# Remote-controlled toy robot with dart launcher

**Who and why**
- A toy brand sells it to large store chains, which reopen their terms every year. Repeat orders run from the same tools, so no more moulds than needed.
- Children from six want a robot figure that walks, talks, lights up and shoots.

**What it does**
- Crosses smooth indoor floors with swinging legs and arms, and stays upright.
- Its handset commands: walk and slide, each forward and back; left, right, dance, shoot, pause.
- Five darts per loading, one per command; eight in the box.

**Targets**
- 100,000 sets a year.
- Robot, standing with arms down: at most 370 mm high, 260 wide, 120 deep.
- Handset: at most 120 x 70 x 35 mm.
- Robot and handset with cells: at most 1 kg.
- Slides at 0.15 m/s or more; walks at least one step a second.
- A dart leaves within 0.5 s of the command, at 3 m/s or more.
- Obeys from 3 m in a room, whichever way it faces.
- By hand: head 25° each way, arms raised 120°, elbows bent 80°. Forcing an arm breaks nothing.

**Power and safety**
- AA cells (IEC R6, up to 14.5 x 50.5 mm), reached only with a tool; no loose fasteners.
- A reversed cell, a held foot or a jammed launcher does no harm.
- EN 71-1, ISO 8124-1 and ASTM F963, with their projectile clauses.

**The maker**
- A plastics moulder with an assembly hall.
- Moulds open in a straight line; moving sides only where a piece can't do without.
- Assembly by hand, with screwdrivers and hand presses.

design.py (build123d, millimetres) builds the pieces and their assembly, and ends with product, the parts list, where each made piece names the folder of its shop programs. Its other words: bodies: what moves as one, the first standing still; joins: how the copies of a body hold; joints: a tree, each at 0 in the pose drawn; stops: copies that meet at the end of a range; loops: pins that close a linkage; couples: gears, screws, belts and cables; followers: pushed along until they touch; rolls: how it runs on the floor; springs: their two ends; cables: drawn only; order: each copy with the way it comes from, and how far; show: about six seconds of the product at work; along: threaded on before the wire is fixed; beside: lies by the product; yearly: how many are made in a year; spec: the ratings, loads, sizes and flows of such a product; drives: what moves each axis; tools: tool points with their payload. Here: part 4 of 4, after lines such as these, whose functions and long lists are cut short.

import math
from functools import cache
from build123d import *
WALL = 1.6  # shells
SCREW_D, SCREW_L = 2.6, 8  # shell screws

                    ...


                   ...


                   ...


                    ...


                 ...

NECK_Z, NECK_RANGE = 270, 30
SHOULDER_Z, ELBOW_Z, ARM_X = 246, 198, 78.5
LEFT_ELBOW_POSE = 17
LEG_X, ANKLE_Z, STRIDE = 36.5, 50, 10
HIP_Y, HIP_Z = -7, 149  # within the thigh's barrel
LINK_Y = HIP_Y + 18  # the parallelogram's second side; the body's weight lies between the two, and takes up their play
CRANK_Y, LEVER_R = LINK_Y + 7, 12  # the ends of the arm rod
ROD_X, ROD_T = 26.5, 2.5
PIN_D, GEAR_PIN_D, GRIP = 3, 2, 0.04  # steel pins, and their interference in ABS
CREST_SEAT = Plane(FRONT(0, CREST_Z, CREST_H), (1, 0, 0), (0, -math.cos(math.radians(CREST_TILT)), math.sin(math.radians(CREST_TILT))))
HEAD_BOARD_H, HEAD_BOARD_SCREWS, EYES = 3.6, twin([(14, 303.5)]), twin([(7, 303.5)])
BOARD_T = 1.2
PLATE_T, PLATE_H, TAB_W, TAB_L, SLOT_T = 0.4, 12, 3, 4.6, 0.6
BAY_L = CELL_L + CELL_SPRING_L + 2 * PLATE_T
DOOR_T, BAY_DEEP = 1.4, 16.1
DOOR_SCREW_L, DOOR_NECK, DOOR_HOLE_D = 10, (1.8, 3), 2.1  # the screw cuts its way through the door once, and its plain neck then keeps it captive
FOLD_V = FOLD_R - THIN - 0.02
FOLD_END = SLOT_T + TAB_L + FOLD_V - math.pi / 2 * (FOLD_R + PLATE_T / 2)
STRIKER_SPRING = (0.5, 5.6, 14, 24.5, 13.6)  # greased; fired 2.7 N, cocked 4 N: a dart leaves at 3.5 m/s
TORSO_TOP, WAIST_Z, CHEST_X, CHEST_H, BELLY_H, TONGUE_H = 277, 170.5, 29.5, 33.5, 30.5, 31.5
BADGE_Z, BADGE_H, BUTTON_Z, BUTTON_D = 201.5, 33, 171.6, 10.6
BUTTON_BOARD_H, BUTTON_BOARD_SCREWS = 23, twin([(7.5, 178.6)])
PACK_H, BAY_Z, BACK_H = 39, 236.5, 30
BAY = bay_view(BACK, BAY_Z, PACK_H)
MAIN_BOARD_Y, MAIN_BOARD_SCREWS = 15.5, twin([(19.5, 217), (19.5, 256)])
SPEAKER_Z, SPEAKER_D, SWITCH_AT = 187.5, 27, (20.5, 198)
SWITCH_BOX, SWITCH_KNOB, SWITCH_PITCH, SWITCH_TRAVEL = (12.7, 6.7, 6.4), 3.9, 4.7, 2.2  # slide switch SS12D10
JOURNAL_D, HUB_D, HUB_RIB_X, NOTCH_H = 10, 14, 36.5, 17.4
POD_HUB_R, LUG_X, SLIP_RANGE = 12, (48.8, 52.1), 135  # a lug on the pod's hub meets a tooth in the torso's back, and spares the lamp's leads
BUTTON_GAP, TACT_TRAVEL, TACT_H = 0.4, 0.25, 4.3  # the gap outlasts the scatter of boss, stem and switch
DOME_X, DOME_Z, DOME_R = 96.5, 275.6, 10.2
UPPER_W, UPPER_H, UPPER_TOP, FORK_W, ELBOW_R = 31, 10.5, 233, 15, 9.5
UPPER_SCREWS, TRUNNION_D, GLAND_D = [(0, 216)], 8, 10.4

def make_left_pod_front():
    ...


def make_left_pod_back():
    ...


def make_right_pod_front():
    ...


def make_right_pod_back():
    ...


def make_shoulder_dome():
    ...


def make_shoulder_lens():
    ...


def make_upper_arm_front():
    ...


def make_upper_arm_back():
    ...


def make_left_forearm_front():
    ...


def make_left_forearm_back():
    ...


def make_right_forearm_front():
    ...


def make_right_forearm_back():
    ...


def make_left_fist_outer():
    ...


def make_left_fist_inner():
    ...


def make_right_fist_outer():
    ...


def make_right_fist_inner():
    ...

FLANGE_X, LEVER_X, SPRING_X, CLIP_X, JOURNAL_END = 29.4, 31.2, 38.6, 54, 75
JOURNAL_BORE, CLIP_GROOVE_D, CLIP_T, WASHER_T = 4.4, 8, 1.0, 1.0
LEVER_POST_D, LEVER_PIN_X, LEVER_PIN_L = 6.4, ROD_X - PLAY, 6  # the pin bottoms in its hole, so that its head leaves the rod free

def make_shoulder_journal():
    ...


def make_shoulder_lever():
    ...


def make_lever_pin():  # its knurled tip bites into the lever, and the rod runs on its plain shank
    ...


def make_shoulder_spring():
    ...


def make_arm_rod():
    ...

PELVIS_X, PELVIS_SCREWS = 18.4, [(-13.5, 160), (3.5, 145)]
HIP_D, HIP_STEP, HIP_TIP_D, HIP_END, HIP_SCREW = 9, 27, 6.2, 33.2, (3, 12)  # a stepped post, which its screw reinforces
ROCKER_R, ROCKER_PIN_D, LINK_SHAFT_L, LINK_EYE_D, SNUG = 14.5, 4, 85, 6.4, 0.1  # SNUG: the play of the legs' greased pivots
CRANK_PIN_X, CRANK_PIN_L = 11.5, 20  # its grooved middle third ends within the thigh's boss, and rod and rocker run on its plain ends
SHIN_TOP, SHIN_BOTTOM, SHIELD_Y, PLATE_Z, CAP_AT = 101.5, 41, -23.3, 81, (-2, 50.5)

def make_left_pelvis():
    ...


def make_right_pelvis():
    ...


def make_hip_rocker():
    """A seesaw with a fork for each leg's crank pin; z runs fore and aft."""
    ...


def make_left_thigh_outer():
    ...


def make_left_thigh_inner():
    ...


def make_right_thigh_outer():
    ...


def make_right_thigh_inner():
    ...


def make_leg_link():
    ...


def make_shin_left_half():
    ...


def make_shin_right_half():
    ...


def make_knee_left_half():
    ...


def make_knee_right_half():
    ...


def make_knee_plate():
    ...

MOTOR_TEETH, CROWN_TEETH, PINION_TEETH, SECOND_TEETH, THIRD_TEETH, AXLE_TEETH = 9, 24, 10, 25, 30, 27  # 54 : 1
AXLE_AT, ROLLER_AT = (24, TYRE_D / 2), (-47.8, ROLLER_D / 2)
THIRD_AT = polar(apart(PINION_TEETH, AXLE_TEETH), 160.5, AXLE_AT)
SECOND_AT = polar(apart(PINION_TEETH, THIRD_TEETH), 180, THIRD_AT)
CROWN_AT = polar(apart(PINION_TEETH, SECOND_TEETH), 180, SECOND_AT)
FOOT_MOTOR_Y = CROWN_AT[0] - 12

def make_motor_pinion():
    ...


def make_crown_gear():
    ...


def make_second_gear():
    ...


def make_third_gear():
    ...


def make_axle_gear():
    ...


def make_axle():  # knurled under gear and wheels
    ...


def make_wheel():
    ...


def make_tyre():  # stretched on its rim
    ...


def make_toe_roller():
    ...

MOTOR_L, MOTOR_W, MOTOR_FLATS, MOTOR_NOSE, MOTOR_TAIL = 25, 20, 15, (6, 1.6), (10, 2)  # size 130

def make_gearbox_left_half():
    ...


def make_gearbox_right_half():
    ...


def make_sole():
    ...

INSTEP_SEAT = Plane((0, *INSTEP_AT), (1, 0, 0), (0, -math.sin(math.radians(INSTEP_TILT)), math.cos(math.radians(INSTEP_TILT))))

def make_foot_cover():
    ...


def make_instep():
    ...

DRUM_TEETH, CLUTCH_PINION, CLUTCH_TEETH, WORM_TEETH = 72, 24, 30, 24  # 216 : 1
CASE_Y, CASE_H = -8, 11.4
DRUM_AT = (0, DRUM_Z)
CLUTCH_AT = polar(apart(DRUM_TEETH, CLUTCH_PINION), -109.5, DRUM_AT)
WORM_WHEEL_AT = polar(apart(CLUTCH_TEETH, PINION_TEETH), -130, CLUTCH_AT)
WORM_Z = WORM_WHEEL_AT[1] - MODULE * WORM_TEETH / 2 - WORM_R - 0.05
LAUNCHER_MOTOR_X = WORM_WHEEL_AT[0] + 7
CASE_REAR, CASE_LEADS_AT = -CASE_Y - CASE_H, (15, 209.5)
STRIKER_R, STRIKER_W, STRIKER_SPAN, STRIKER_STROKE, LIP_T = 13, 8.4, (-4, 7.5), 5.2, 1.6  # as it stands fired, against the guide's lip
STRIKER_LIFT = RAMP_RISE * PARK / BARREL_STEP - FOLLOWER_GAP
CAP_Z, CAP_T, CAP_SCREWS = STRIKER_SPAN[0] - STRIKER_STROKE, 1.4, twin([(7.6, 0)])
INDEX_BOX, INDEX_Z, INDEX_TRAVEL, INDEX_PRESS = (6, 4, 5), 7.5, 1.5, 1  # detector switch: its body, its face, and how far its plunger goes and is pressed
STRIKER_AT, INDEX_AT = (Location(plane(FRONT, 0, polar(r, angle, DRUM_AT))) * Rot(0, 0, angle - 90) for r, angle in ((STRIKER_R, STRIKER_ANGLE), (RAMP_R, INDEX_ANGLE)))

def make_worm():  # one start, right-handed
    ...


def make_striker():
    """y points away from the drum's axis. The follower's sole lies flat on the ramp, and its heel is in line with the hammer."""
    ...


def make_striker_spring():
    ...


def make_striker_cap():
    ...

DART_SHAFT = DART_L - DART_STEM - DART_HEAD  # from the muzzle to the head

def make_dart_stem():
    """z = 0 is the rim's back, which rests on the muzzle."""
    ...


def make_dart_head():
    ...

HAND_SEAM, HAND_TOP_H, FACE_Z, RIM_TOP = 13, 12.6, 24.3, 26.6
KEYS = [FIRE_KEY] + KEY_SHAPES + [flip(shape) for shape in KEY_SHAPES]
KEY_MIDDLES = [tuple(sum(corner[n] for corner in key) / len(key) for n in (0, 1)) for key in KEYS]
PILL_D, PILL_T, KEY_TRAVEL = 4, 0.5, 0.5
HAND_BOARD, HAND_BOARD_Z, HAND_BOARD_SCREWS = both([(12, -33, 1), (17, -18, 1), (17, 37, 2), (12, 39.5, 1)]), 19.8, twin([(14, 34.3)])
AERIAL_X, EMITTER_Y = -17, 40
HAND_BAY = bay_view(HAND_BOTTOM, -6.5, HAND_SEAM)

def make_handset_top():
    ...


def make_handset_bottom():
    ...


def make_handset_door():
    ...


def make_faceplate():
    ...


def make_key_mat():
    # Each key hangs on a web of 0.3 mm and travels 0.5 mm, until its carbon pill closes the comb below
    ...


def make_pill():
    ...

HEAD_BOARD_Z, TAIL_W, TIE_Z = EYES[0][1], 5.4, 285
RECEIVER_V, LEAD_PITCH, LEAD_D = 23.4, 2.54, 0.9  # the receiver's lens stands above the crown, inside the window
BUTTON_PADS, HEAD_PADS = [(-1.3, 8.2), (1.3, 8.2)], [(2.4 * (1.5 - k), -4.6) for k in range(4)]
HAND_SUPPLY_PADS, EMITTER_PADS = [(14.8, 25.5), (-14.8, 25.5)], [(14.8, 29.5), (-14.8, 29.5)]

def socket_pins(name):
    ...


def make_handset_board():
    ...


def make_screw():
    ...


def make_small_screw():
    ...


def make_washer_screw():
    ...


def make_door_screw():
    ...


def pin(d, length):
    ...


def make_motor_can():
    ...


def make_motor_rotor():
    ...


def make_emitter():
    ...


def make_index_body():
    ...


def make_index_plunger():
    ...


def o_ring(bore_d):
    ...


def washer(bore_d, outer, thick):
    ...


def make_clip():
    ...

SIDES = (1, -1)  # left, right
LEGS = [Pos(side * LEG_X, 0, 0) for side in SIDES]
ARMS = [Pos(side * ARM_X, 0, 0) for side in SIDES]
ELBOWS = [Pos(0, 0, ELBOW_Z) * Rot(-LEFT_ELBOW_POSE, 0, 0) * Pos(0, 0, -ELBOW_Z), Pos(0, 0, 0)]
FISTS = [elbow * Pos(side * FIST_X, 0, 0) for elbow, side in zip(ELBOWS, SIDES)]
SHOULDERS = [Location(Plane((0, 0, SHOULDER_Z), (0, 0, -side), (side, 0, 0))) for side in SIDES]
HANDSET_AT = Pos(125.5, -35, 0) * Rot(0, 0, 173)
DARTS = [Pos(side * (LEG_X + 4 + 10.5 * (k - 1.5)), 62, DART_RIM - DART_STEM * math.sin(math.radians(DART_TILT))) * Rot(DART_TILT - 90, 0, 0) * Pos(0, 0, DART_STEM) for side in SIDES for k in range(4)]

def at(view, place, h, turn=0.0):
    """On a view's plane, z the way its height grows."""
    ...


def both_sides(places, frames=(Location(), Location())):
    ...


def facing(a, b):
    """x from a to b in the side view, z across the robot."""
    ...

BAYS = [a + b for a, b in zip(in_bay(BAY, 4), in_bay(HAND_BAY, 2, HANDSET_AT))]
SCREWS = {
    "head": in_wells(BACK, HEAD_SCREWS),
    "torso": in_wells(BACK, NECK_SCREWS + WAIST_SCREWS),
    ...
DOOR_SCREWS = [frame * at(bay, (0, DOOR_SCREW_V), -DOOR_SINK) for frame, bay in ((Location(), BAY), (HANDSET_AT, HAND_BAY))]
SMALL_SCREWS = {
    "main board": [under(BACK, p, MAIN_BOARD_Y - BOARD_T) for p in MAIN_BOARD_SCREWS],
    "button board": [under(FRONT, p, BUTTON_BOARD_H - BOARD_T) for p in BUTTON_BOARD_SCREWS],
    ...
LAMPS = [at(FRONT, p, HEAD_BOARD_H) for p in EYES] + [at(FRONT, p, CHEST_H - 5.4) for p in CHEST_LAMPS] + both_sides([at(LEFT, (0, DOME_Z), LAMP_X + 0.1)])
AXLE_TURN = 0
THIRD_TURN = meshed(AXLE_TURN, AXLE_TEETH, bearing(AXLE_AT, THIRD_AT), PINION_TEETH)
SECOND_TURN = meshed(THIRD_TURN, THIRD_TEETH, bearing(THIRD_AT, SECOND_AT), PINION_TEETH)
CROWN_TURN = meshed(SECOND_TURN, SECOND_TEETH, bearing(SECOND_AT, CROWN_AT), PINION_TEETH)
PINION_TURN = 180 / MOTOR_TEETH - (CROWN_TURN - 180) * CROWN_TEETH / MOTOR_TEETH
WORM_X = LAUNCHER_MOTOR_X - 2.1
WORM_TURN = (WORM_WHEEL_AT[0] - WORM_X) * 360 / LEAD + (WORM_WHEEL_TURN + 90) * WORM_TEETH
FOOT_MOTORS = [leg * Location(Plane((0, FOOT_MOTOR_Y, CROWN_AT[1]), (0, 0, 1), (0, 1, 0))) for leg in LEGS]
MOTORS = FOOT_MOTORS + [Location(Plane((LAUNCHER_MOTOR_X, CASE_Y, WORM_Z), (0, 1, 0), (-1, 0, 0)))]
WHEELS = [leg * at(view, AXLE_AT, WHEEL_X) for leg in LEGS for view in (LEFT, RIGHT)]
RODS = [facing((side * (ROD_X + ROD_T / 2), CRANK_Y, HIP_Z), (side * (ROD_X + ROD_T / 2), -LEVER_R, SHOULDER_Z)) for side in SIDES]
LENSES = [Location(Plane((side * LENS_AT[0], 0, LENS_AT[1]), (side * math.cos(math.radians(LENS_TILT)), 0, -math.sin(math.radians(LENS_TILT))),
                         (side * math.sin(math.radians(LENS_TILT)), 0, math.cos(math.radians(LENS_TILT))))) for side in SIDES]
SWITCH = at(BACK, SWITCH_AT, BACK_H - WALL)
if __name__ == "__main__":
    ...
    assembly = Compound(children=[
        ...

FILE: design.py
        at(FRONT, WORM_WHEEL_AT, -2.5) * pin(GEAR_PIN_D, 22),  # Launcher pin-1
        Location(Plane((WORM_X, CASE_Y, WORM_Z), (0, 0, 1), (-1, 0, 0))) * Rot(0, 0, WORM_TURN) * make_worm(),  # Worm-1
        STRIKER_AT * Pos(0, 0, -STRIKER_LIFT) * make_striker(),  # Striker-1
        STRIKER_AT * Pos(0, 0, CAP_Z) * make_striker_spring(),  # Striker spring-1
        STRIKER_AT * Pos(0, 0, CAP_Z) * make_striker_cap(),  # Striker cap-1
        INDEX_AT * Pos(0, 0, INDEX_Z) * make_index_body(),  # Index switch-1
        INDEX_AT * Pos(0, 0, INDEX_Z) * make_index_plunger(),  # Index plunger-1
        *[p * make_motor_can() for p in MOTORS],  # Motor
        *[p * make_motor_rotor() for p in MOTORS],  # Motor rotor
        Pos(0, 0, 0) * make_left_pod_front(),  # Left pod front-1
        Pos(0, 0, 0) * make_left_pod_back(),  # Left pod back-1
        Pos(0, 0, 0) * make_right_pod_front(),  # Right pod front-1
        Pos(0, 0, 0) * make_right_pod_back(),  # Right pod back-1

        *[at(view, (0, DOME_Z), DOME_X) * make_shoulder_dome() for view in (LEFT, RIGHT)],  # Shoulder dome
        *[p * make_shoulder_lens() for p in LENSES],  # Shoulder lens
        *[p * make_shoulder_journal() for p in SHOULDERS],  # Shoulder journal
        *[p * make_shoulder_lever() for p in SHOULDERS],  # Shoulder lever
        *[p * Pos(0, 0, SPRING_X) * make_shoulder_spring() for p in SHOULDERS],  # Shoulder spring
        *[p * Pos(0, 0, CLIP_X - WASHER_T) * washer(JOURNAL_D + 0.1, 16, WASHER_T) for p in SHOULDERS],  # Spring washer
        *[p * Pos(0, 0, CLIP_X) * make_clip() for p in SHOULDERS],  # Clip
        *[p * make_arm_rod() for p in RODS],  # Arm rod
        *[at(view, (-LEVER_R, SHOULDER_Z), LEVER_PIN_X) * make_lever_pin() for view in (LEFT, RIGHT)],  # Lever pin
        *[p * make_upper_arm_front() for p in ARMS],  # Upper arm front
        *[p * make_upper_arm_back() for p in ARMS],  # Upper arm back
        *[p * at(view, (0, ELBOW_Z), FORK_W / 2 + 1) * o_ring(TRUNNION_D) for p in ARMS for view in (LEFT, RIGHT)],  # Friction ring
        ELBOWS[0] * make_left_forearm_front(),  # Left forearm front-1
        ELBOWS[0] * make_left_forearm_back(),  # Left forearm back-1
        ELBOWS[1] * make_right_forearm_front(),  # Right forearm front-1
        ELBOWS[1] * make_right_forearm_back(),  # Right forearm back-1
        FISTS[0] * make_left_fist_outer(),  # Left fist outer-1
        FISTS[0] * make_left_fist_inner(),  # Left fist inner-1
        FISTS[1] * make_right_fist_outer(),  # Right fist outer-1
        FISTS[1] * make_right_fist_inner(),  # Right fist inner-1
        Pos(0, 0, 0) * make_left_pelvis(),  # Left pelvis-1
        Pos(0, 0, 0) * make_right_pelvis(),  # Right pelvis-1
        at(BACK, (0, HIP_Z), CRANK_Y) * make_hip_rocker(),  # Hip rocker-1
        at(LEFT, (LINK_Y, HIP_Z), -LINK_SHAFT_L / 2) * pin(PIN_D, LINK_SHAFT_L),  # Link shaft-1
        *[at(view, (CRANK_Y, HIP_Z), CRANK_PIN_X) * pin(PIN_D, CRANK_PIN_L) for view in (LEFT, RIGHT)],  # Crank pin
        LEGS[0] * make_left_thigh_outer(),  # Left thigh outer-1
        LEGS[0] * make_left_thigh_inner(),  # Left thigh inner-1
        LEGS[1] * make_right_thigh_outer(),  # Right thigh outer-1
        LEGS[1] * make_right_thigh_inner(),  # Right thigh inner-1
        *[p * facing((0, LINK_Y, HIP_Z), (0, LINK_Y, ANKLE_Z)) * make_leg_link() for p in LEGS],  # Leg link
        *[p * make_shin_left_half() for p in LEGS],  # Shin left half
        *[p * make_shin_right_half() for p in LEGS],  # Shin right half
        *[p * make_knee_left_half() for p in LEGS],  # Knee left half
        *[p * make_knee_right_half() for p in LEGS],  # Knee right half
        *[p * at(FRONT, (0, PLATE_Z), -SHIELD_Y) * make_knee_plate() for p in LEGS],  # Knee plate
        *[p * make_foot_cover() for p in LEGS],  # Foot cover
        *[p * Location(INSTEP_SEAT) * make_instep() for p in LEGS],  # Instep
        *[p * make_sole() for p in LEGS],  # Sole
        *[p * make_gearbox_left_half() for p in LEGS],  # Gearbox left half
        *[p * make_gearbox_right_half() for p in LEGS],  # Gearbox right half
        *[p * at(LEFT, (HIP_Y, ANKLE_Z), -20) * pin(PIN_D, 40) for p in LEGS],  # Ankle pin
        *[p * at(LEFT, (LINK_Y, ANKLE_Z), -8) * pin(PIN_D, 16) for p in LEGS],  # Heel pin
        *[p * at(LEFT, q, -12) * pin(GEAR_PIN_D, 24) for p in LEGS for q in (CROWN_AT, SECOND_AT, THIRD_AT, ROLLER_AT)],  # Gear pin
        *[p * Pos(0, 0, 3.2) * Rot(0, 0, PINION_TURN - 90) * make_motor_pinion() for p in FOOT_MOTORS],  # Motor pinion
        *[p * at(LEFT, CROWN_AT, 0, CROWN_TURN) * make_crown_gear() for p in LEGS],  # Crown gear
        *[p * at(LEFT, SECOND_AT, 0, SECOND_TURN) * make_second_gear() for p in LEGS],  # Second gear
        *[p * at(LEFT, THIRD_AT, 0, THIRD_TURN) * make_third_gear() for p in LEGS],  # Third gear
        *[p * at(LEFT, AXLE_AT, 0, AXLE_TURN) * make_axle_gear() for p in LEGS],  # Axle gear
        *[p * at(LEFT, AXLE_AT, 0) * make_axle() for p in LEGS],  # Axle
        *[p * make_wheel() for p in WHEELS],  # Wheel
        *[p * make_tyre() for p in WHEELS],  # Tyre
        *[p * at(LEFT, ROLLER_AT, 0) * make_toe_roller() for p in LEGS],  # Toe roller
        HANDSET_AT * make_handset_top(),  # Handset top-1
        HANDSET_AT * make_handset_bottom(),  # Handset bottom-1
        HANDSET_AT * at(HAND_BAY, (0, 0), 0, 180) * make_handset_door(),  # Handset door-1
        HANDSET_AT * Pos(0, 0, FACE_Z) * make_faceplate(),  # Faceplate-1
        HANDSET_AT * Pos(0, 0, HAND_BOARD_Z + BOARD_T) * make_key_mat(),  # Key mat-1
        *[HANDSET_AT * at(UP, p, HAND_BOARD_Z + BOARD_T + KEY_TRAVEL) * make_pill() for p in KEY_MIDDLES],  # Carbon pill
        HANDSET_AT * Pos(0, 0, HAND_BOARD_Z) * make_handset_board(),  # Handset board-1
        HANDSET_AT * at(BACK, (0, HAND_SEAM), EMITTER_Y) * make_emitter(),  # Emitter-1
        *[p * make_dart_stem() for p in DARTS],  # Dart stem
        *[p * Pos(0, 0, DART_SHAFT) * make_dart_head() for p in DARTS],  # Dart head
        *[p * make_screw() for places in SCREWS.values() for p in places],  # Screw
        *[p * make_small_screw() for places in SMALL_SCREWS.values() for p in places],  # Small screw
        *[p * make_washer_screw() for p in both_sides([at(LEFT, (HIP_Y, HIP_Z), HIP_END)])],  # Washer screw
        *[p * make_door_screw() for p in DOOR_SCREWS],  # Door screw
    ])

# ---------------------------------------------------------------- product
YELLOW, RED, BLACK, WHITE, SILVER = "#ffb814 plastic", "#d8101c plastic", "black plastic", "white plastic", "silver paint"
MADE = {
    ("ABS", YELLOW): "Torso front, Torso back, Battery door, Drum, Left pod front, Left pod back, Right pod front, Right pod back, Left forearm front, Left forearm back, "
                     "Right forearm front, Right forearm back, Shin left half, Shin right half, Knee plate, Handset top, Handset bottom, Handset door",
    ("ABS", RED): "Left side cover, Right side cover, Left hip guard, Right hip guard, Belly button, Helmet front, Helmet back, Crest jewel, Left pelvis, Right pelvis, "
                  "Knee left half, Knee right half, Foot cover",
    ("ABS", BLACK): "Grille, Upper arm front, Upper arm back, Left fist outer, Left fist inner, Right fist outer, Right fist inner, Left thigh outer, Left thigh inner, "
                    "Right thigh outer, Right thigh inner, Instep, Sole, Gearbox left half, Gearbox right half",
    ("ABS", SILVER): "Crest, Chin hose, Badge, Hip stud, Faceplate",
    ("ABS", WHITE): "Launcher front, Launcher back, Striker cap",
    ("PC", "#f3dde0 plastic"): "Chest ring, Shoulder dome, Shoulder lens",
    ("PC", "#b9b2c0 plastic"): "Visor",
    ("PC", "#2a1418 plastic"): "Receiver window",
    ("acetal (POM)", WHITE): "Motor pinion, Second gear, Axle gear, Clutch pinion, Worm wheel, Striker, Shoulder journal, Arm rod, Hip rocker, Leg link",
    ("PA6", WHITE): "Crown gear, Third gear, Clutch gear, Worm, Shoulder lever",
    ("acetal (POM)", BLACK): "Wheel, Toe roller",
    ("TPE", "black rubber"): "Tyre",
    ("TPE", RED): "Dart head",
    ("PP", YELLOW): "Dart stem",
    ("silicone", RED): "Key mat",
    ("cold-heading steel C10C", "nickel"): "Axle, Drum pin, Clutch shaft, Lever pin",
    ("brass C260", "nickel"): "Bridge contact, Terminal contact",
    ("spring steel", "nickel"): "Cell spring",
    ("stainless steel 304", "stainless steel"): "Clutch spring, Striker spring, Shoulder spring",
    ("FR4", "green plastic"): "Main board, Button board, Head board, Handset board",
}
MOTOR = "brushed motor size 130, 6 V 1.5 W, with a knurled shaft and 100 nF across its tags"
PIECES = {name: {"folder": name.lower().replace(" ", "_"), "material": material, "finish": finish} for (material, finish), names in MADE.items() for name in names.split(", ")}
PIECES["Bridge contact"]["set"] = PIECES["Terminal contact"]["set"] = True
PIECES |= {
    "Screw": {"bought": "TAPPING 2.6x8"},
    "Small screw": {"bought": "TAPPING 2.2x6.5"},
    "Washer screw": {"bought": "washer-head tapping screw 3 x 12", "material": "steel", "finish": "zinc steel", "threads": [{"male": True, "d": HIP_SCREW[0], "pitch": -1.35, "from": [0, 0, 0], "to": [0, 0, -HIP_SCREW[1]]}]},
    "Door screw": {"bought": "captive tapping screw 2.6 x 10, necked 1.8 x 3", "material": "steel", "finish": "zinc steel",
                   "threads": [{"male": True, "d": SCREW_D, "pitch": -1.17, "from": [0, 0, -DOOR_NECK[1]], "to": [0, 0, -DOOR_SCREW_L]}]},
    "Launcher pin": {"bought": "ISO2338 2x22"},
    "Link shaft": {"bought": "hardened and ground shaft 3 x 85", "material": "hardened shaft steel", "finish": "steel"},
    "Crank pin": {"bought": "centre-grooved pin ISO 8742 3 x 20", "material": "steel", "finish": "steel"},
    "Ankle pin": {"bought": "ISO2338 3x40"},
    "Heel pin": {"bought": "ISO2338 3x16"},
    "Gear pin": {"bought": "ISO2338 2x24"},
    "Spring washer": {"bought": "DIN 988 shim washer 10 x 16 x 1", "material": "steel", "finish": "zinc steel"},
    "Clutch washer": {"bought": "ISO7089 M2.5"},
    "Retainer": {"bought": "E-clip JIS B 2805, size 2", "material": "spring steel", "finish": "steel"},
    "Clip": {"bought": "DIN6799 8"},
    "Friction ring": {"bought": "ORING 8x1.5"},
    "Neck ring": {"bought": "ORING 28x1.5"},
    "Cable tie": {"bought": "cable tie 2.5 x 60", "material": "PA6", "finish": WHITE, "grams": 0.1},
    "Carbon pill": {"bought": "conductive carbon pill 4 x 0.5, 100 ohm", "material": "silicone", "finish": "black rubber", "grams": 0.01},
    "Cell": {"bought": "CELL AA", "grams": 23},
    "Lamp": {"bought": "LED 3"},
    "Emitter": {"bought": "infrared LED 5 mm, 940 nm 100 mA", "material": "epoxy", "finish": "clear", "grams": 0.3},
    "Receiver": {"bought": "infrared receiver 38 kHz TSOP38238, 3.3 V", "material": "epoxy", "finish": BLACK, "grams": 0.4},
    "Speaker": {"bought": "speaker 27 mm 8 ohm 0.5 W", "material": "steel", "finish": BLACK, "grams": 5},
    "Motor": {"bought": MOTOR, "material": "steel", "finish": "zinc steel", "grams": 11},
    "Motor rotor": {"bought": MOTOR, "material": "steel", "finish": "steel", "grams": 6},
    "Power switch": {"bought": "slide switch SS12D10, 30 V 2 A", "material": "steel", "finish": "zinc steel", "grams": 1.2},
    "Switch slider": {"bought": "slide switch SS12D10, 30 V 2 A", "material": "acetal (POM)", "finish": BLACK, "grams": 0.1},
    "Tact switch": {"bought": "tact switch 6 x 6 x 4.3, 12 V 50 mA", "material": "PA6", "finish": BLACK, "grams": 0.2},
    "Tact plunger": {"bought": "tact switch 6 x 6 x 4.3, 12 V 50 mA", "material": "PA6", "finish": BLACK, "grams": 0.05},
    "Index switch": {"bought": "detector switch 6 x 4 x 5, 12 V 50 mA", "material": "PA6", "finish": BLACK, "grams": 0.2},
    "Index plunger": {"bought": "detector switch 6 x 4 x 5, 12 V 50 mA", "material": "acetal (POM)", "finish": WHITE, "grams": 0.05},
}
X, Y, Z = Vector(1, 0, 0), Vector(0, 1, 0), Vector(0, 0, 1)
HANDS = [("left", 1, 1), ("right", -1, 2)]  # name, side, number of its copies
ELBOW_RANGE = (-91.5, 1.3)
LAUNCHER_RATIO = WORM_TEETH * CLUTCH_TEETH * DRUM_TEETH / (PINION_TEETH * CLUTCH_PINION)


def xyz(point):
    return [round(v, 4) + 0.0 for v in Vector(point)]


def nth(k, names):
    return [f"{name}-{k}" for name in names.split(", ")]


def share(name, count, k=1):
    """The k-th lot of so many copies."""
    return [f"{name}-{n + 1}" for n in range((k - 1) * count, k * count)]


def screws(job, k=None):
    """The screws of one job; with k, those of that side."""
    name, table = ("Screw", SCREWS) if job in SCREWS else ("Small screw", SMALL_SCREWS)
    first, count = sum(len(table[other]) for other in list(table)[:list(table).index(job)]), len(table[job])
    copies = [f"{name}-{first + n + 1}" for n in range(count)]
    return copies[(k - 1) * count // 2:k * count // 2] if k else copies


def own(hand, names):
    return [f"{hand.capitalize()} {name}-1" for name in names.split(", ")]


def hinge(name, on, point, axis, span=None, moves=None, **more):
    return {"name": name, "type": "hinge", "on": on, "moves": moves or name, "at": xyz(point), "axis": xyz(axis), **({"range": list(span)} if span else {}), **more}


def slide(name, point, axis, travel, start=0, **more):
    return {**hinge(name, "torso", point, axis, (start, start + travel), **more), "type": "slide"}


def couple(follows, drive, ratio, *between):
    return {"follows": follows, "drive": drive, "ratio": ratio, "between": list(between)}


def stop(joint, value, *between):
    return {"joint": joint, "at": value, "between": list(between)}


BODIES = {
    "torso": ["Torso front-1"],
    "head": nth(1, "Helmet front, Helmet back, Visor, Crest, Crest jewel, Chin hose, Receiver window, Head board, Receiver, Cable tie, Neck ring") + share("Lamp", 2) + screws("head") + screws("head board"),
    "drum": nth(1, "Drum, Drum pin"),
    "clutch": nth(1, "Clutch shaft, Clutch pinion, Clutch gear, Clutch spring, Clutch washer, Retainer"),
    "worm wheel": ["Worm wheel-1"],
    "worm": ["Worm-1", "Motor rotor-3"],
    "striker": ["Striker-1"],
    "index": ["Index plunger-1"],
    "button": ["Belly button-1"],
    "plunger": ["Tact plunger-1"],
    "switch": ["Switch slider-1"],
    "rocker": ["Hip rocker-1"],
}
JOINTS = [
    hinge("neck", "torso", (0, 0, NECK_Z), Z, (-NECK_RANGE, NECK_RANGE), "head", holds_by=["Neck ring-1", "Torso back-1"]),
    hinge("drum", "torso", FRONT(*DRUM_AT, -CASE_Y), Y),
    hinge("clutch", "torso", FRONT(*CLUTCH_AT, -CASE_Y), Y),
    hinge("worm wheel", "torso", FRONT(*WORM_WHEEL_AT, -CASE_Y), Y),
    hinge("launcher", "torso", (LAUNCHER_MOTOR_X, CASE_Y, WORM_Z), X, moves="worm"),
    slide("striker", STRIKER_AT.position, Y, STRIKER_STROKE, -STRIKER_LIFT),
    slide("index", (INDEX_AT * Pos(0, 0, INDEX_Z)).position, Y, INDEX_TRAVEL),
    slide("button", FRONT(0, BUTTON_Z, TONGUE_H), Y, BUTTON_GAP + TACT_TRAVEL, holds_by="hand"),
    slide("plunger", FRONT(0, BUTTON_Z, BUTTON_BOARD_H + TACT_H), Y, TACT_TRAVEL),
    slide("switch", SWITCH.position, X, SWITCH_TRAVEL),
    hinge("rocker", "torso", (0, CRANK_Y, HIP_Z), Y),
]
COUPLES = [
    couple("worm wheel", "launcher", 1 / WORM_TEETH, "Worm wheel-1", "Worm-1"),
    couple("clutch", "worm wheel", -PINION_TEETH / CLUTCH_TEETH, "Clutch gear-1", "Worm wheel-1"),
    couple("drum", "clutch", -CLUTCH_PINION / DRUM_TEETH, "Drum-1", "Clutch pinion-1"),
]
STOPS = [stop("neck", end * NECK_RANGE, "Helmet back-1", "Torso back-1") for end in SIDES]
STOPS += [stop("striker", -STRIKER_LIFT, "Striker-1", "Launcher back-1"), stop("striker", STRIKER_STROKE - STRIKER_LIFT, "Striker-1", "Striker cap-1")]
STOPS += [stop("index", end, "Index plunger-1", "Index switch-1") for end in (0, INDEX_TRAVEL)]
STOPS += [stop("button", 0, "Belly button-1", "Torso front-1"), stop("button", BUTTON_GAP + TACT_TRAVEL, "Belly button-1", "Tact plunger-1")]
STOPS += [stop("plunger", end, "Tact plunger-1", "Tact switch-1") for end in (0, TACT_TRAVEL)]
STOPS += [stop("switch", end, "Switch slider-1", "Power switch-1") for end in (0, SWITCH_TRAVEL)]
SPRINGS = [{"copy": "Striker spring-1", "from": ["torso", xyz((STRIKER_AT * Pos(0, 0, CAP_Z)).position)], "to": ["striker", xyz((STRIKER_AT * Pos(0, 0, CAP_Z + STRIKER_SPRING[4])).position)]}]
# The launcher is rated at its worm, which can't be turned from the drum. After 216 : 1 and the losses the drum has 0.06 N m at 32 rpm, and needs 0.04.
DRIVES = [{"joint": "launcher", "by": nth(3, "Motor, Motor rotor"), "rated": 0.001, "peak": 0.003, "speed": 42000}]
LOOPS, TOOLS = [], []
JOINS = [[a, b, "glue"] for a, b in [
    ("Chest ring-1", "Torso front-1"), ("Badge-1", "Torso front-1"), ("Lamp-3", "Torso front-1"), ("Lamp-4", "Torso front-1"), ("Speaker-1", "Torso back-1"), ("Power switch-1", "Torso back-1"),
    ("Index switch-1", "Launcher back-1"), ("Faceplate-1", "Handset top-1"), ("Emitter-1", "Handset bottom-1"), *[(copy, "Helmet front-1") for copy in nth(1, "Visor, Crest, Crest jewel, Chin hose, Receiver window")]]]
JOINS += [[copy, "Head board-1", "solder"] for copy in ("Lamp-1", "Lamp-2", "Receiver-1")] + [["Tact switch-1", "Button board-1", "solder"]]
JOINS += [["Cable tie-1", "Head board-1", "tie"], ["Drum pin-1", "Drum-1", "press"], ["Worm-1", "Motor rotor-3", "press"], ["Clutch pinion-1", "Clutch shaft-1", "press"], ["Link shaft-1", "Left pelvis-1", "press"]]
JOINS += [["Retainer-1", "Clutch shaft-1", "snap"]]
JOINS += [[head, stem, "overmould"] for head, stem in zip(share("Dart head", len(DARTS)), share("Dart stem", len(DARTS)))]
JOINS += [["Key mat-1", pill, "overmould"] for pill in share("Carbon pill", len(KEYS))]
BAY_CONTACTS = {"Torso back-1": share("Terminal contact", 2) + share("Bridge contact", 3), "Handset bottom-1": share("Terminal contact", 2, 2) + ["Bridge contact-4"]}
SPRING_PLATES = ["Terminal contact-1", *share("Bridge contact", 3), "Terminal contact-3", "Bridge contact-4"]  # each cell's minus end
JOINS += [[plate, shell, "stake"] for shell, plates in BAY_CONTACTS.items() for plate in plates] + [[f"Cell spring-{n}", plate, "solder"] for n, plate in enumerate(SPRING_PLATES, 1)]

for hand, side, k in HANDS:
    leg, foot, link, arm, forearm, lever, rod_name, wheels, third, second, crown_name, rotor, roller = (
        f"{hand} {name}" for name in ("leg", "foot", "link", "arm", "forearm", "lever", "rod", "wheels", "third gear", "second gear", "crown gear", "rotor", "roller"))
    in_foot = lambda place: LEFT(*place, side * LEG_X)
    along_shoulder = lambda x: [side * x, 0, SHOULDER_Z]
    posed = LEFT_ELBOW_POSE if side == 1 else 0
    BODIES |= {
        leg: own(hand, "thigh outer, thigh inner") + nth(k, "Crank pin, Shin left half, Shin right half, Knee left half, Knee right half, Knee plate") + screws("thigh", k) + screws("shin", k) + screws("knee", k),
        foot: nth(k, "Foot cover, Instep, Sole, Gearbox left half, Gearbox right half, Ankle pin, Heel pin, Motor") + share("Gear pin", 4, k) + screws("gearbox", k) + screws("sole", k),
        link: nth(k, "Leg link"),
        wheels: nth(k, "Axle, Axle gear") + share("Wheel", 2, k) + share("Tyre", 2, k),
        third: nth(k, "Third gear"),
        second: nth(k, "Second gear"),
        crown_name: nth(k, "Crown gear"),
        rotor: nth(k, "Motor rotor, Motor pinion"),
        roller: nth(k, "Toe roller"),
        rod_name: nth(k, "Arm rod"),
        lever: nth(k, "Shoulder lever, Lever pin"),
        arm: own(hand, "pod front, pod back") + nth(k, "Shoulder dome, Shoulder lens, Shoulder journal, Shoulder spring, Spring washer, Clip, Upper arm front, Upper arm back") + [f"Lamp-{4 + k}"] + screws("pod", k) + screws("upper arm", k),
        forearm: own(hand, "forearm front, forearm back, fist outer, fist inner") + share("Friction ring", 2, k) + screws("forearm", k) + screws("fist", k),
    }
    JOINTS += [
        hinge(f"{hand} hip", "torso", (side * (PELVIS_X + 8), HIP_Y, HIP_Z), X, (-STRIDE, STRIDE), leg, holds_by="load"),  # no motor turns a hip: each foot's wheels pull its leg forward while the other foot stands
        hinge(f"{hand} ankle", leg, in_foot((HIP_Y, ANKLE_Z)), X, moves=foot),
        hinge(link, "torso", in_foot((LINK_Y, HIP_Z)), X),
        *[hinge(name, foot, in_foot(place), X) for name, place in ((wheels, AXLE_AT), (third, THIRD_AT), (second, SECOND_AT), (crown_name, CROWN_AT), (roller, ROLLER_AT))],
        hinge(rotor, foot, in_foot((FOOT_MOTOR_Y, CROWN_AT[1])), Y),
        hinge(rod_name, leg, RODS[k - 1].position, X),
        hinge(lever, "torso", along_shoulder(HUB_RIB_X), X),
        hinge(f"{hand} shoulder", lever, along_shoulder(HUB_RIB_X), X, (-SLIP_RANGE, SLIP_RANGE), arm, holds_by=nth(k, "Shoulder lever, Shoulder journal")),
        hinge(f"{hand} elbow", arm, (side * ARM_X, 0, ELBOW_Z), X, [end + posed for end in ELBOW_RANGE], forearm, holds_by=[f"Friction ring-{2 * k}", f"Upper arm front-{k}"]),
    ]
    LOOPS += [
        {"between": [link, foot], "at": xyz(in_foot((LINK_Y, ANKLE_Z))), "axis": xyz(X)},
        {"between": [rod_name, lever], "at": [side * (ROD_X + ROD_T / 2), -LEVER_R, SHOULDER_Z], "axis": xyz(X)},
        # In the fork the crank pin slides both outward and forward as the leg swings
        {"between": ["rocker", leg], "type": "slot", "at": [side * (ROCKER_R - 0.6), CRANK_Y, HIP_Z], "axis": xyz(Y), "along": xyz(Vector(side * (CRANK_Y - HIP_Y), -ROCKER_R, 0).normalized())},
    ]
    COUPLES += [
        couple(third, wheels, -AXLE_TEETH / PINION_TEETH, *nth(k, "Third gear, Axle gear")),
        couple(second, third, -THIRD_TEETH / PINION_TEETH, *nth(k, "Second gear, Third gear")),
        couple(crown_name, second, -SECOND_TEETH / PINION_TEETH, *nth(k, "Crown gear, Second gear")),
        couple(rotor, crown_name, -CROWN_TEETH / MOTOR_TEETH, *nth(k, "Motor pinion, Crown gear")),
    ]
    STOPS += [stop(f"{hand} hip", end * STRIDE, *own(hand, "thigh inner"), "Link shaft-1") for end in SIDES]
    STOPS += [stop(f"{hand} shoulder", end * SLIP_RANGE, *own(hand, "pod front"), "Torso back-1") for end in SIDES]
    STOPS += [stop(f"{hand} elbow", end + posed, *own(hand, f"forearm {half}"), f"Upper arm {half}-{k}") for end, half in zip(ELBOW_RANGE, ("front", "back"))]
    SPRINGS.append({"copy": f"Shoulder spring-{k}", "from": [lever, along_shoulder(SPRING_X)], "to": [arm, along_shoulder(CLIP_X - WASHER_T)]})
    DRIVES.append({"joint": wheels, "by": nth(k, "Motor, Motor rotor"), "rated": 0.035, "peak": 0.1, "speed": 775})
    TOOLS.append({"on": own(hand, "fist outer")[0], "at": xyz((FISTS[k - 1] * Pos(0, 0, 110)).position), "payload_kg": 0})
    JOINS += [[f"Grille-{k}", *own(hand, "side cover"), "glue"], [f"Hip stud-{k}", *own(hand, "hip guard"), "glue"], [f"Instep-{k}", f"Foot cover-{k}", "glue"], [f"Knee plate-{k}", f"Knee left half-{k}", "glue"]]
    JOINS += [[copy, *own(hand, "pod front"), "glue"] for copy in (f"Shoulder lens-{k}", f"Lamp-{4 + k}")]
    JOINS += [[*nth(k, f"{name} pin, Gearbox {half} half"), "press"] for name in ("Ankle", "Heel") for half in ("left", "right")]
    JOINS += [[f"Crank pin-{k}", *own(hand, "thigh inner"), "press"], [*nth(k, "Lever pin, Shoulder lever"), "press"], [*nth(k, "Motor pinion, Motor rotor"), "press"], [*nth(k, "Axle gear, Axle"), "press"]]
    JOINS += [pair for n in (2 * k - 1, 2 * k) for pair in ([f"Wheel-{n}", f"Axle-{k}", "press"], [*nth(n, "Tyre, Wheel"), "press"])]


# ---------------------------------------------------------------- order of assembly
def put(copies, way=None, travel=30, **more):
    return {"put": [copies] if isinstance(copies, str) else copies, **({"from": xyz(way), "travel": travel} if way else {}), **more}


def group(name, first, *steps):
    """Built aside, on its first piece."""
    return {"group": name, "steps": [put(first), *steps]}


def way(frame, direction):
    return (frame * Pos(direction)).position - frame.position


def foot_steps(hand, k):
    return [
        group(f"{hand} motor", nth(k, "Motor, Motor rotor"), put(f"Motor pinion-{k}", Y)),
        group(f"{hand} axle", f"Axle-{k}", put(f"Axle gear-{k}", -X)),
        *[group(f"wheel {n}", f"Wheel-{n}", put(f"Tyre-{n}", out)) for n, out in ((2 * k - 1, X), (2 * k, -X))],
        group(f"{hand} foot", f"Gearbox right half-{k}", put(share("Gear pin", 4, k) + [f"Heel pin-{k}"], X), put(f"Third gear-{k}", X), put(f"Second gear-{k}", X), put(nth(k, "Crown gear, Toe roller, Leg link"), X),
              put(f"@{hand} axle", X, 40), put(f"@{hand} motor", X), put(f"Gearbox left half-{k}", X), put(screws("gearbox", k), -X), put(f"@wheel {2 * k - 1}", X), put(f"@wheel {2 * k}", -X),
              put(f"Sole-{k}", -Z), put(f"Foot cover-{k}", Z, 150), put(screws("sole", k), -Z), put(f"Instep-{k}", INSTEP_SEAT.z_dir), put(f"Ankle pin-{k}", X, 50)),
    ]


def leg_steps(hand, side, k):
    outer, inner = own(hand, "thigh outer, thigh inner")
    return [
        *foot_steps(hand, k),
        group(f"{hand} thigh", inner, put(f"Crank pin-{k}", X * -side), put(f"Arm rod-{k}", X * side), put(outer, X * side), put(screws("thigh", k), X * side, 40)),
        group(f"{hand} leg", f"@{hand} foot", put(f"@{hand} thigh", Z, 80), put(f"Shin left half-{k}", X), put(f"Shin right half-{k}", -X), put(screws("shin", k), -X),
              put(f"Knee left half-{k}", X), put(f"Knee right half-{k}", -X), put(screws("knee", k)[0], X), put(screws("knee", k)[1], -X), put(f"Knee plate-{k}", -Y)),
    ]


def arm_steps(hand, side, k):
    out, behind = X * side, way(ELBOWS[k - 1], Y)
    fist_outer, fist_inner, forearm_front, forearm_back, pod_front, pod_back = own(hand, "fist outer, fist inner, forearm front, forearm back, pod front, pod back")
    return [
        group(f"{hand} fist", fist_outer, put(fist_inner, -out), put(screws("fist", k), -out)),
        group(f"{hand} elbow", forearm_front, put(f"@{hand} fist", behind), put(forearm_back, behind), put(screws("forearm", k), behind), put(f"Friction ring-{2 * k - 1}", X, 6), put(f"Friction ring-{2 * k}", -X, 6),
              put(f"Upper arm front-{k}", -behind), put(f"Upper arm back-{k}", Y), put(screws("upper arm", k), Y)),
        group(f"{hand} coupling", f"Shoulder journal-{k}", put(f"Shoulder lever-{k}", out, 55), put(f"Shoulder spring-{k}", out, 45), put(f"Spring washer-{k}", out), put(f"Clip-{k}", -Y, 15)),
        group(f"{hand} arm", pod_front, put([f"@{hand} coupling", f"@{hand} elbow"], Y, 60), put([f"Shoulder dome-{k}", f"Lamp-{4 + k}"], Y), put(pod_back, Y), put(screws("pod", k), Y), put(f"Shoulder lens-{k}", way(LENSES[k - 1], Z))),
    ]


def bay_steps(shell, springs, up):
    """Each spring is soldered to its plate, and the plates are pushed into their slots."""
    plates = [f"@{plate}" if plate in SPRING_PLATES else plate for plate in BAY_CONTACTS[shell]]
    return [group(SPRING_PLATES[n - 1], SPRING_PLATES[n - 1], put(f"Cell spring-{n}", way(BAYS[1][n - 1], Z))) for n in springs], put(plates, up)


def door_step(door, bay, frame=Location()):
    """The tongue goes in first, and the door swings down."""
    pivot, along, up = bay(0, -BAY_L / 2 - 1.9, -DOOR_T), way(frame, bay(0, 1, 0) - bay(0, 0, 0)), way(frame, bay(0, 0, 1) - bay(0, 0, 0))
    return put(door, along + up * 0.25, turn={"at": xyz((frame * Pos(pivot)).position), "axis": xyz(along.cross(up)), "angle": 12})


BACK_PLATES, HAND_PLATES = bay_steps("Torso back-1", (1, 2, 3, 4), Y), bay_steps("Handset bottom-1", (5, 6), -Z)
ORDER = [
    *[step for hand, side, k in HANDS for step in leg_steps(hand, side, k) + arm_steps(hand, side, k)],
    group("head board", "Head board-1", put(share("Lamp", 2), -Y), put("Receiver-1", Y), put("Cable tie-1", in_place="tied")),
    group("head", "Helmet front-1", put("@head board", Y), put(screws("head board"), Y), put("Helmet back-1", Y), put(screws("head"), Y), put("Neck ring-1", -Z), put("Visor-1", -Y), put("Chin hose-1", -Y),
          put("Receiver window-1", Z), put("Crest-1", CREST_SEAT.z_dir), put("Crest jewel-1", CREST_SEAT.z_dir)),
    group("clutch", "Clutch shaft-1", put("Clutch pinion-1", Y), put("Clutch gear-1", Y), put("Clutch spring-1", Y), put("Clutch washer-1", Y), put("Retainer-1", -Z, 10)),
    group("launcher motor", nth(3, "Motor, Motor rotor"), put("Worm-1", -X)),
    group("launcher", "Launcher back-1", put(nth(1, "Launcher pin, Index switch, Index plunger"), -Y), put("@launcher motor", -Y), put("Worm wheel-1", -Y), put("@clutch", -Y), put("Drum-1", -Y), put("Drum pin-1", Y, 40),
          put("Launcher front-1", -Y, 40), put(screws("case"), Y), put("Striker-1", Y), put("Striker spring-1", Y), put("Striker cap-1", Y), put(screws("striker cap"), Y)),
    group("button board", "Button board-1", put(nth(1, "Tact switch, Tact plunger"), -Y)),
    group("front", "Torso front-1", put(["Belly button-1", *share("Lamp", 2, 2)], Y, 45), put("@button board", Y, 40), put(screws("button board"), Y, 40), put("@launcher", Y, 50), put(screws("launcher"), Y),
          put(nth(1, "Chest ring, Badge"), -Y)),
    *BACK_PLATES[0],
    group("back", "Torso back-1", BACK_PLATES[1], put(nth(1, "Speaker, Power switch, Switch slider"), -Y, 40), put("Main board-1", -Y), put(screws("main board"), -Y)),
    *[group(f"{hand} {name}", own(hand, name), put(f"{trim}-{k}", -Y)) for hand, _, k in HANDS for name, trim in (("side cover", "Grille"), ("hip guard", "Hip stud"))],
    *HAND_PLATES[0],
    group("key mat", "Key mat-1", put(share("Carbon pill", len(KEYS)), -Z)),
    group("handset", "Handset bottom-1", HAND_PLATES[1], put("Emitter-1", Z), put("Handset board-1", Z), put(screws("handset board"), Z), put("@key mat", Z), put("Handset top-1", Z), put(screws("handset"), -Z),
          put("Faceplate-1", Z), put(share("Cell", 2, 3), -Z), door_step("Handset door-1", HAND_BAY, HANDSET_AT), put("Door screw-2", -Z)),
    *[group(f"dart {n}", f"Dart stem-{n}", put(f"Dart head-{n}", way(place, Z))) for n, place in enumerate(DARTS, 1)],
    group("legs", "Left pelvis-1", put("Hip rocker-1", -X), put("Right pelvis-1", -X), put(screws("pelvis"), -X), put("Link shaft-1", X, 70),
          *[step for hand, side, k in HANDS for step in (put(f"@{hand} leg", X * side, 40), put(f"Washer screw-{k}", X * side, 40))]),
    # Each unit is screwed to the back before the next comes. An arm's rod is pinned to its lever while pliers reach both its faces, and the side cover then caps the bearings.
    put("@back"), put("@legs", -Y, 80), put(screws("pelvis lug"), -Y, 50),
    *[step for hand, side, k in HANDS for step in (put(f"@{hand} arm", -Y, 80), put(f"Lever pin-{k}", X * -side, 15), put(f"@{hand} side cover", -Y, 50), put(screws("side cover", k), Y, 50))],
    put("@head", -Y, 50), put("@front", -Y, 60), put(screws("torso"), Y, 50),
    *[step for hand, _, k in HANDS for step in (put(f"@{hand} hip guard", -Y, 50), put(screws("hip guard", k), Y, 50))],
    put(share("Cell", 4), Y), door_step("Battery door-1", BAY), put("Door screw-1", Y),
    put(["@handset", *[f"@dart {n + 1}" for n in range(len(DARTS))]], Z),
]

# ---------------------------------------------------------------- leads, 28 AWG
# Rails: 6 V 1.5 A from four AA cells, through the slide switch (the only stop), a resettable fuse and a Schottky diode against reversed cells; 3.3 V 40 mA from the main board's regulator; in the handset 3 V 0.1 A from two AA cells, through a resettable fuse and a MOSFET against reversed cells.
# Foot motors (0.25 A, 0.8 A stalled): an interlocked bridge of four MOSFETs each, started softly by PWM; a pair from J2 and J3 down each leg. Launcher motor: Q1, a pair from J4.
# Each motor has a resettable fuse of its own, which holds 0.3 A and opens at 0.6 A, so in a stall. Speaker: the voice chip U3 and Q2, a pair from J5.
# Belly button and index switch: a pair each from J6 and J12 to an input. Receiver and eyes: four cores from J7 through the neck. Chest and shoulder lamps: Q3, a pair each from J8 to J11, the shoulders' through the journals.
# The leads of the front shell are plugged in with the shell 60 mm off; their slack then hangs behind the launcher.
# A lamp's or the emitter's red lead is its anode's: it goes to pin 1 of J8 to J11, and to the handset's ANODE pad.
RED_BLACK = ("red", "black")
WIRE_D = 0.9
CABLES = []


def leads(starts, route, ends, colours=RED_BLACK):
    """Cores side by side, from terminal to terminal. A terminal is (body, point, the way out of it); a point of the route is (body, point, the way that the cores lie apart)."""
    for k, (start, end, colour) in enumerate(zip(starts, ends, colours)):
        shift = (k - (len(starts) - 1) / 2) * (WIRE_D + 0.1)
        points = [Vector(start[1]), *[Vector(point) + aside.normalized() * shift for _, point, aside in route], Vector(end[1])]
        ways = [start[2], *[(b - a).normalized() + (c - b).normalized() for a, b, c in zip(points, points[1:], points[2:])], -end[2]]
        through = [[body, xyz(point), xyz(heading.normalized())] for (body, *_), point, heading in zip([start, *route, end], points, ways)]
        CABLES.append({"d": WIRE_D, "finish": f"{colour} plastic", "through": through})


def run(aside, *points):
    return [("torso", point, aside) for point in points]


def plugged(name):
    return [("torso", FRONT(u, BAY_Z + v, BOARD_T - MAIN_BOARD_Y + (2.4 if name == "power" else 0.5)), -Z if name == "power" else -Y) for u, v in socket_pins(name)]


def lamp_leads(body, place):
    return [(body, (place * Pos(side * LEAD_PITCH / 2, 0, -4)).position, way(place, -Z)) for side in SIDES]


def tab(k, across=0):
    place = BAYS[3][k]
    return "torso", (place * Pos(across * TAB_W / 2, FOLD_V - SLOT_T, FOLD_END - 1)).position, way(place, X * across if across else -Y)


def ordered(terminals, along):
    return sorted(terminals, key=lambda terminal: Vector(terminal[1]).dot(along))


POLES = [("torso", (SWITCH * Pos(k * SWITCH_PITCH, 0, -SWITCH_BOX[2] - 4)).position, -Y) for k in (0, -1)]
leads([tab(1)], [("torso", (22.2, 15.5, 209), X), ("torso", (21.2, 14, 201.5), X)], POLES[:1], ["red"])
leads(POLES[1:], [("torso", (14, 15, 198), X), ("torso", (4, 12.2, 201), X), ("torso", (2.3, 11.9, 210), X)], plugged("power")[:1], ["red"])

leads([tab(0)], [("torso", (-19, 14, 206.5), X), ("torso", (-4, 13.5, 203), X), ("torso", (3.6, 13.4, 207.5), X), ("torso", (4.3, 11.9, 213), X)], plugged("power")[1:], ["black"])
leads(plugged("speaker"), [("torso", (-4.5, 7, 211), X), ("torso", (-4, 9, 201), X), ("torso", (-2, 17, 197.5), X)], [("torso", (u, BACK_H - WALL - 3, SPEAKER_Z + 10), -Y) for u in (-3, 1)])
leads(plugged("button"), run(X, (-11.5, 9.2, 212), (-12.5, 9.8, 201), (-13, 11, 192), (-12.5, 16, 187), (-11.5, 21, 191.5), (-10.5, 20, 198), (-9.5, 14, 199.5), (-8.5, 10, 194), (-6, 7.5, 186), (-3, 3, 181), (0, -5, 179.3), (0, -14, 179.3)),
      [("torso", FRONT(u, BUTTON_Z + v, BUTTON_BOARD_H - BOARD_T), Y) for u, v in BUTTON_PADS], ("white", "black"))
leads(plugged("launcher"), run(X, (11.5, 9.4, 212), (10.5, 9.6, 201), (8, 10, 191), (6, 14.5, 185.5), (7, 20, 188), (9, 19, 194), (12.5, 13, 196.5), (14.5, 9.6, 201), (14.8, 7.6, 207), (CASE_LEADS_AT[0], 3.4, CASE_LEADS_AT[1])),
      [("torso", (LAUNCHER_MOTOR_X + MOTOR_L - 2.5 + dx, CASE_Y + 1.5, WORM_Z + MOTOR_FLATS / 2 + 0.5), Y) for dx in (-1, 1)])
leads(ordered(plugged("index"), Z), run(Z, (-19, 7.5, 246.5)) + run(-Y, (-15, 4.9, 238), (-11, 4.8, 222), (-6, 4.6, 211), (0, 4.6, 208), (5, 4.6, 214), (6, 4.9, 231)) + run(Z, (9, 7.2, 240.5), (13.4, 4.4, 242.4)),
      ordered([("torso", (INDEX_AT * Pos(side * LEAD_PITCH / 2, 0, INDEX_Z - INDEX_BOX[2] - 2.5)).position, Y) for side in SIDES], Z), ("white", "black"))
leads(plugged("head"), [("torso", (10, 6.8, 261), -X), ("torso", (5, 5, 268), -X), ("head", (1, 1, 276), -X), *[("head", (0, -1.8, TIE_Z + dz), -X) for dz in (-3, 0, 2)], ("head", (0, 2.2, 295.5), -X)],
      [("head", FRONT(u, HEAD_BOARD_Z + v, HEAD_BOARD_H - BOARD_T), Y) for u, v in HEAD_PADS], ("red", "black", "white", "yellow"))
for hand, side, k in HANDS:
    leg, foot, arm, out = f"{hand} leg", f"{hand} foot", f"{hand} arm", X * side
    path = lambda body, aside, *points: [(body, (side * x, y, z), aside) for x, y, z in points]
    route = path("torso", out + Z, (24.5, 8, 223)) + path("torso", out, (30, 8, 212), (31, 7.5, 190), (31.5, 6.5, 175))
    route += path(leg, out, (30.8, 6, 165), (30.4, 4.9, 153), (30.6, 4.6, 130), (31, 4.4, 109), (31.5, 3.4, 80), (31.5, 1.5, 65), (32, -7, 60.5), (33, -15.5, 55))
    route += path(foot, out, (LEG_X - 1.5, -19, 42), (LEG_X, -24, 34), (LEG_X, -33, 32))
    leads(ordered(plugged(f"{hand} foot"), Z), route, [(foot, (side * (LEG_X + dx), FOOT_MOTOR_Y - MOTOR_L + 2.7, CROWN_AT[1] + MOTOR_W / 2), Z) for dx in (-1, 1)])
    route = path("torso", Z, (17.5, 7.6, 235)) + path("torso", Y, (10, 6.9, 230), (7.5, 6.9, 218), (7, 6.2, 203), (10, 5.2, 195), (16, 5, 196), (17.8, 5, 204), (18.4, 5, 217), (20.8, 5.2, 231))
    leads(ordered(plugged(f"{hand} chest"), Z), route + path("torso", Z, (23.7, 0.5, 239.5), (23.4, -9, 241.2), (23, -17, 240)), ordered(lamp_leads("torso", LAMPS[1 + k]), out), RED_BLACK[::side])
    route = path("torso", Z, (21.8, 6, 244), (25, 1, SHOULDER_Z)) + path(arm, Z, (FLANGE_X + 1, 0, SHOULDER_Z), (CLIP_X, 0, SHOULDER_Z)) + path(arm, Y, (JOURNAL_END - 1, 0, SHOULDER_Z))
    leads(ordered(plugged(f"{hand} shoulder"), Z), route + path(arm, Y, (78.4, 0, 251), (78.2, 0, 260), (79.5, 0, 271)), ordered(lamp_leads(arm, LAMPS[3 + k]), Y), RED_BLACK[::side])

in_handset = lambda *point: (HANDSET_AT * Pos(*point)).position
under_board = lambda pad: [("torso", in_handset(*pad, HAND_BOARD_Z), -Z)]
for k, side, supply, drive in zip((3, 2), SIDES, HAND_SUPPLY_PADS, EMITTER_PADS):
    cell_lead, emitter_lead = RED_BLACK[::side]
    leads([tab(k, side)], [("torso", in_handset(side * x, y, z), X) for x, y, z in ((13.2, -30, 18.4), (16.5, -22, 18.3), (17.4, 0, 17.8), (17.4, 14, 15.5), (16.8, 22.8, 14.8))], under_board(supply), [cell_lead])
    leads([("torso", in_handset(side * LEAD_PITCH / 2, EMITTER_Y - 4, HAND_SEAM), way(HANDSET_AT, -Y))], [("torso", in_handset(side * 4, 31, 13), X), ("torso", in_handset(side * 11, 29, 14), X)], under_board(drive), [emitter_lead])

product = {
    "name": "Infrared toy robot",
    "yearly": 100000,
    "pieces": PIECES,
    "bodies": BODIES,
    "joins": JOINS,
    "joints": JOINTS,
    "stops": STOPS,
    "loops": LOOPS,
    "couples": COUPLES,
    "followers": [{"joint": joint, "between": between, "toward": -1} for joint, between in
                  (("striker", ["Striker-1", "Drum-1"]), ("index", ["Index plunger-1", "Drum-1"]), ("plunger", ["Tact plunger-1", "Belly button-1"]))],
    "springs": SPRINGS,
    "rolls": {"along": xyz(-Y), "wheels": [entry for hand, _, k in HANDS for entry in ([f"{hand} wheels", f"Tyre-{2 * k}"], [f"{hand} roller", f"Toe roller-{k}"])]},
    "drives": DRIVES,
    "tools": TOOLS,
    "cables": CABLES,
    "order": ORDER,
    "beside": ["Handset bottom-1"] + share("Dart stem", len(DARTS)) + share("Dart head", len(DARTS)),
    "show": [
        {"light": True, "seconds": 0.3},
        {"move": {"left hip": -STRIDE, "roll": 25}, "seconds": 0.5},
        {"move": {"left hip": STRIDE, "roll": 70}, "seconds": 0.7},
        {"move": {"left hip": -STRIDE, "roll": 115}, "seconds": 0.7},
        {"move": {"left hip": 0, "roll": 140}, "seconds": 0.5},
        {"move": {"left elbow": -60, "right elbow": -75, "left shoulder": -30, "right shoulder": -30, "neck": 25}, "seconds": 1},
        {"move": {"neck": 0}, "seconds": 0.4},
        {"move": {"launcher": 360 * LAUNCHER_RATIO}, "seconds": 2, "steady": True},
    ],
    "spec": {"grams": 845, "size": [None, None, 335], "volts": 6, "watts": 6},
}
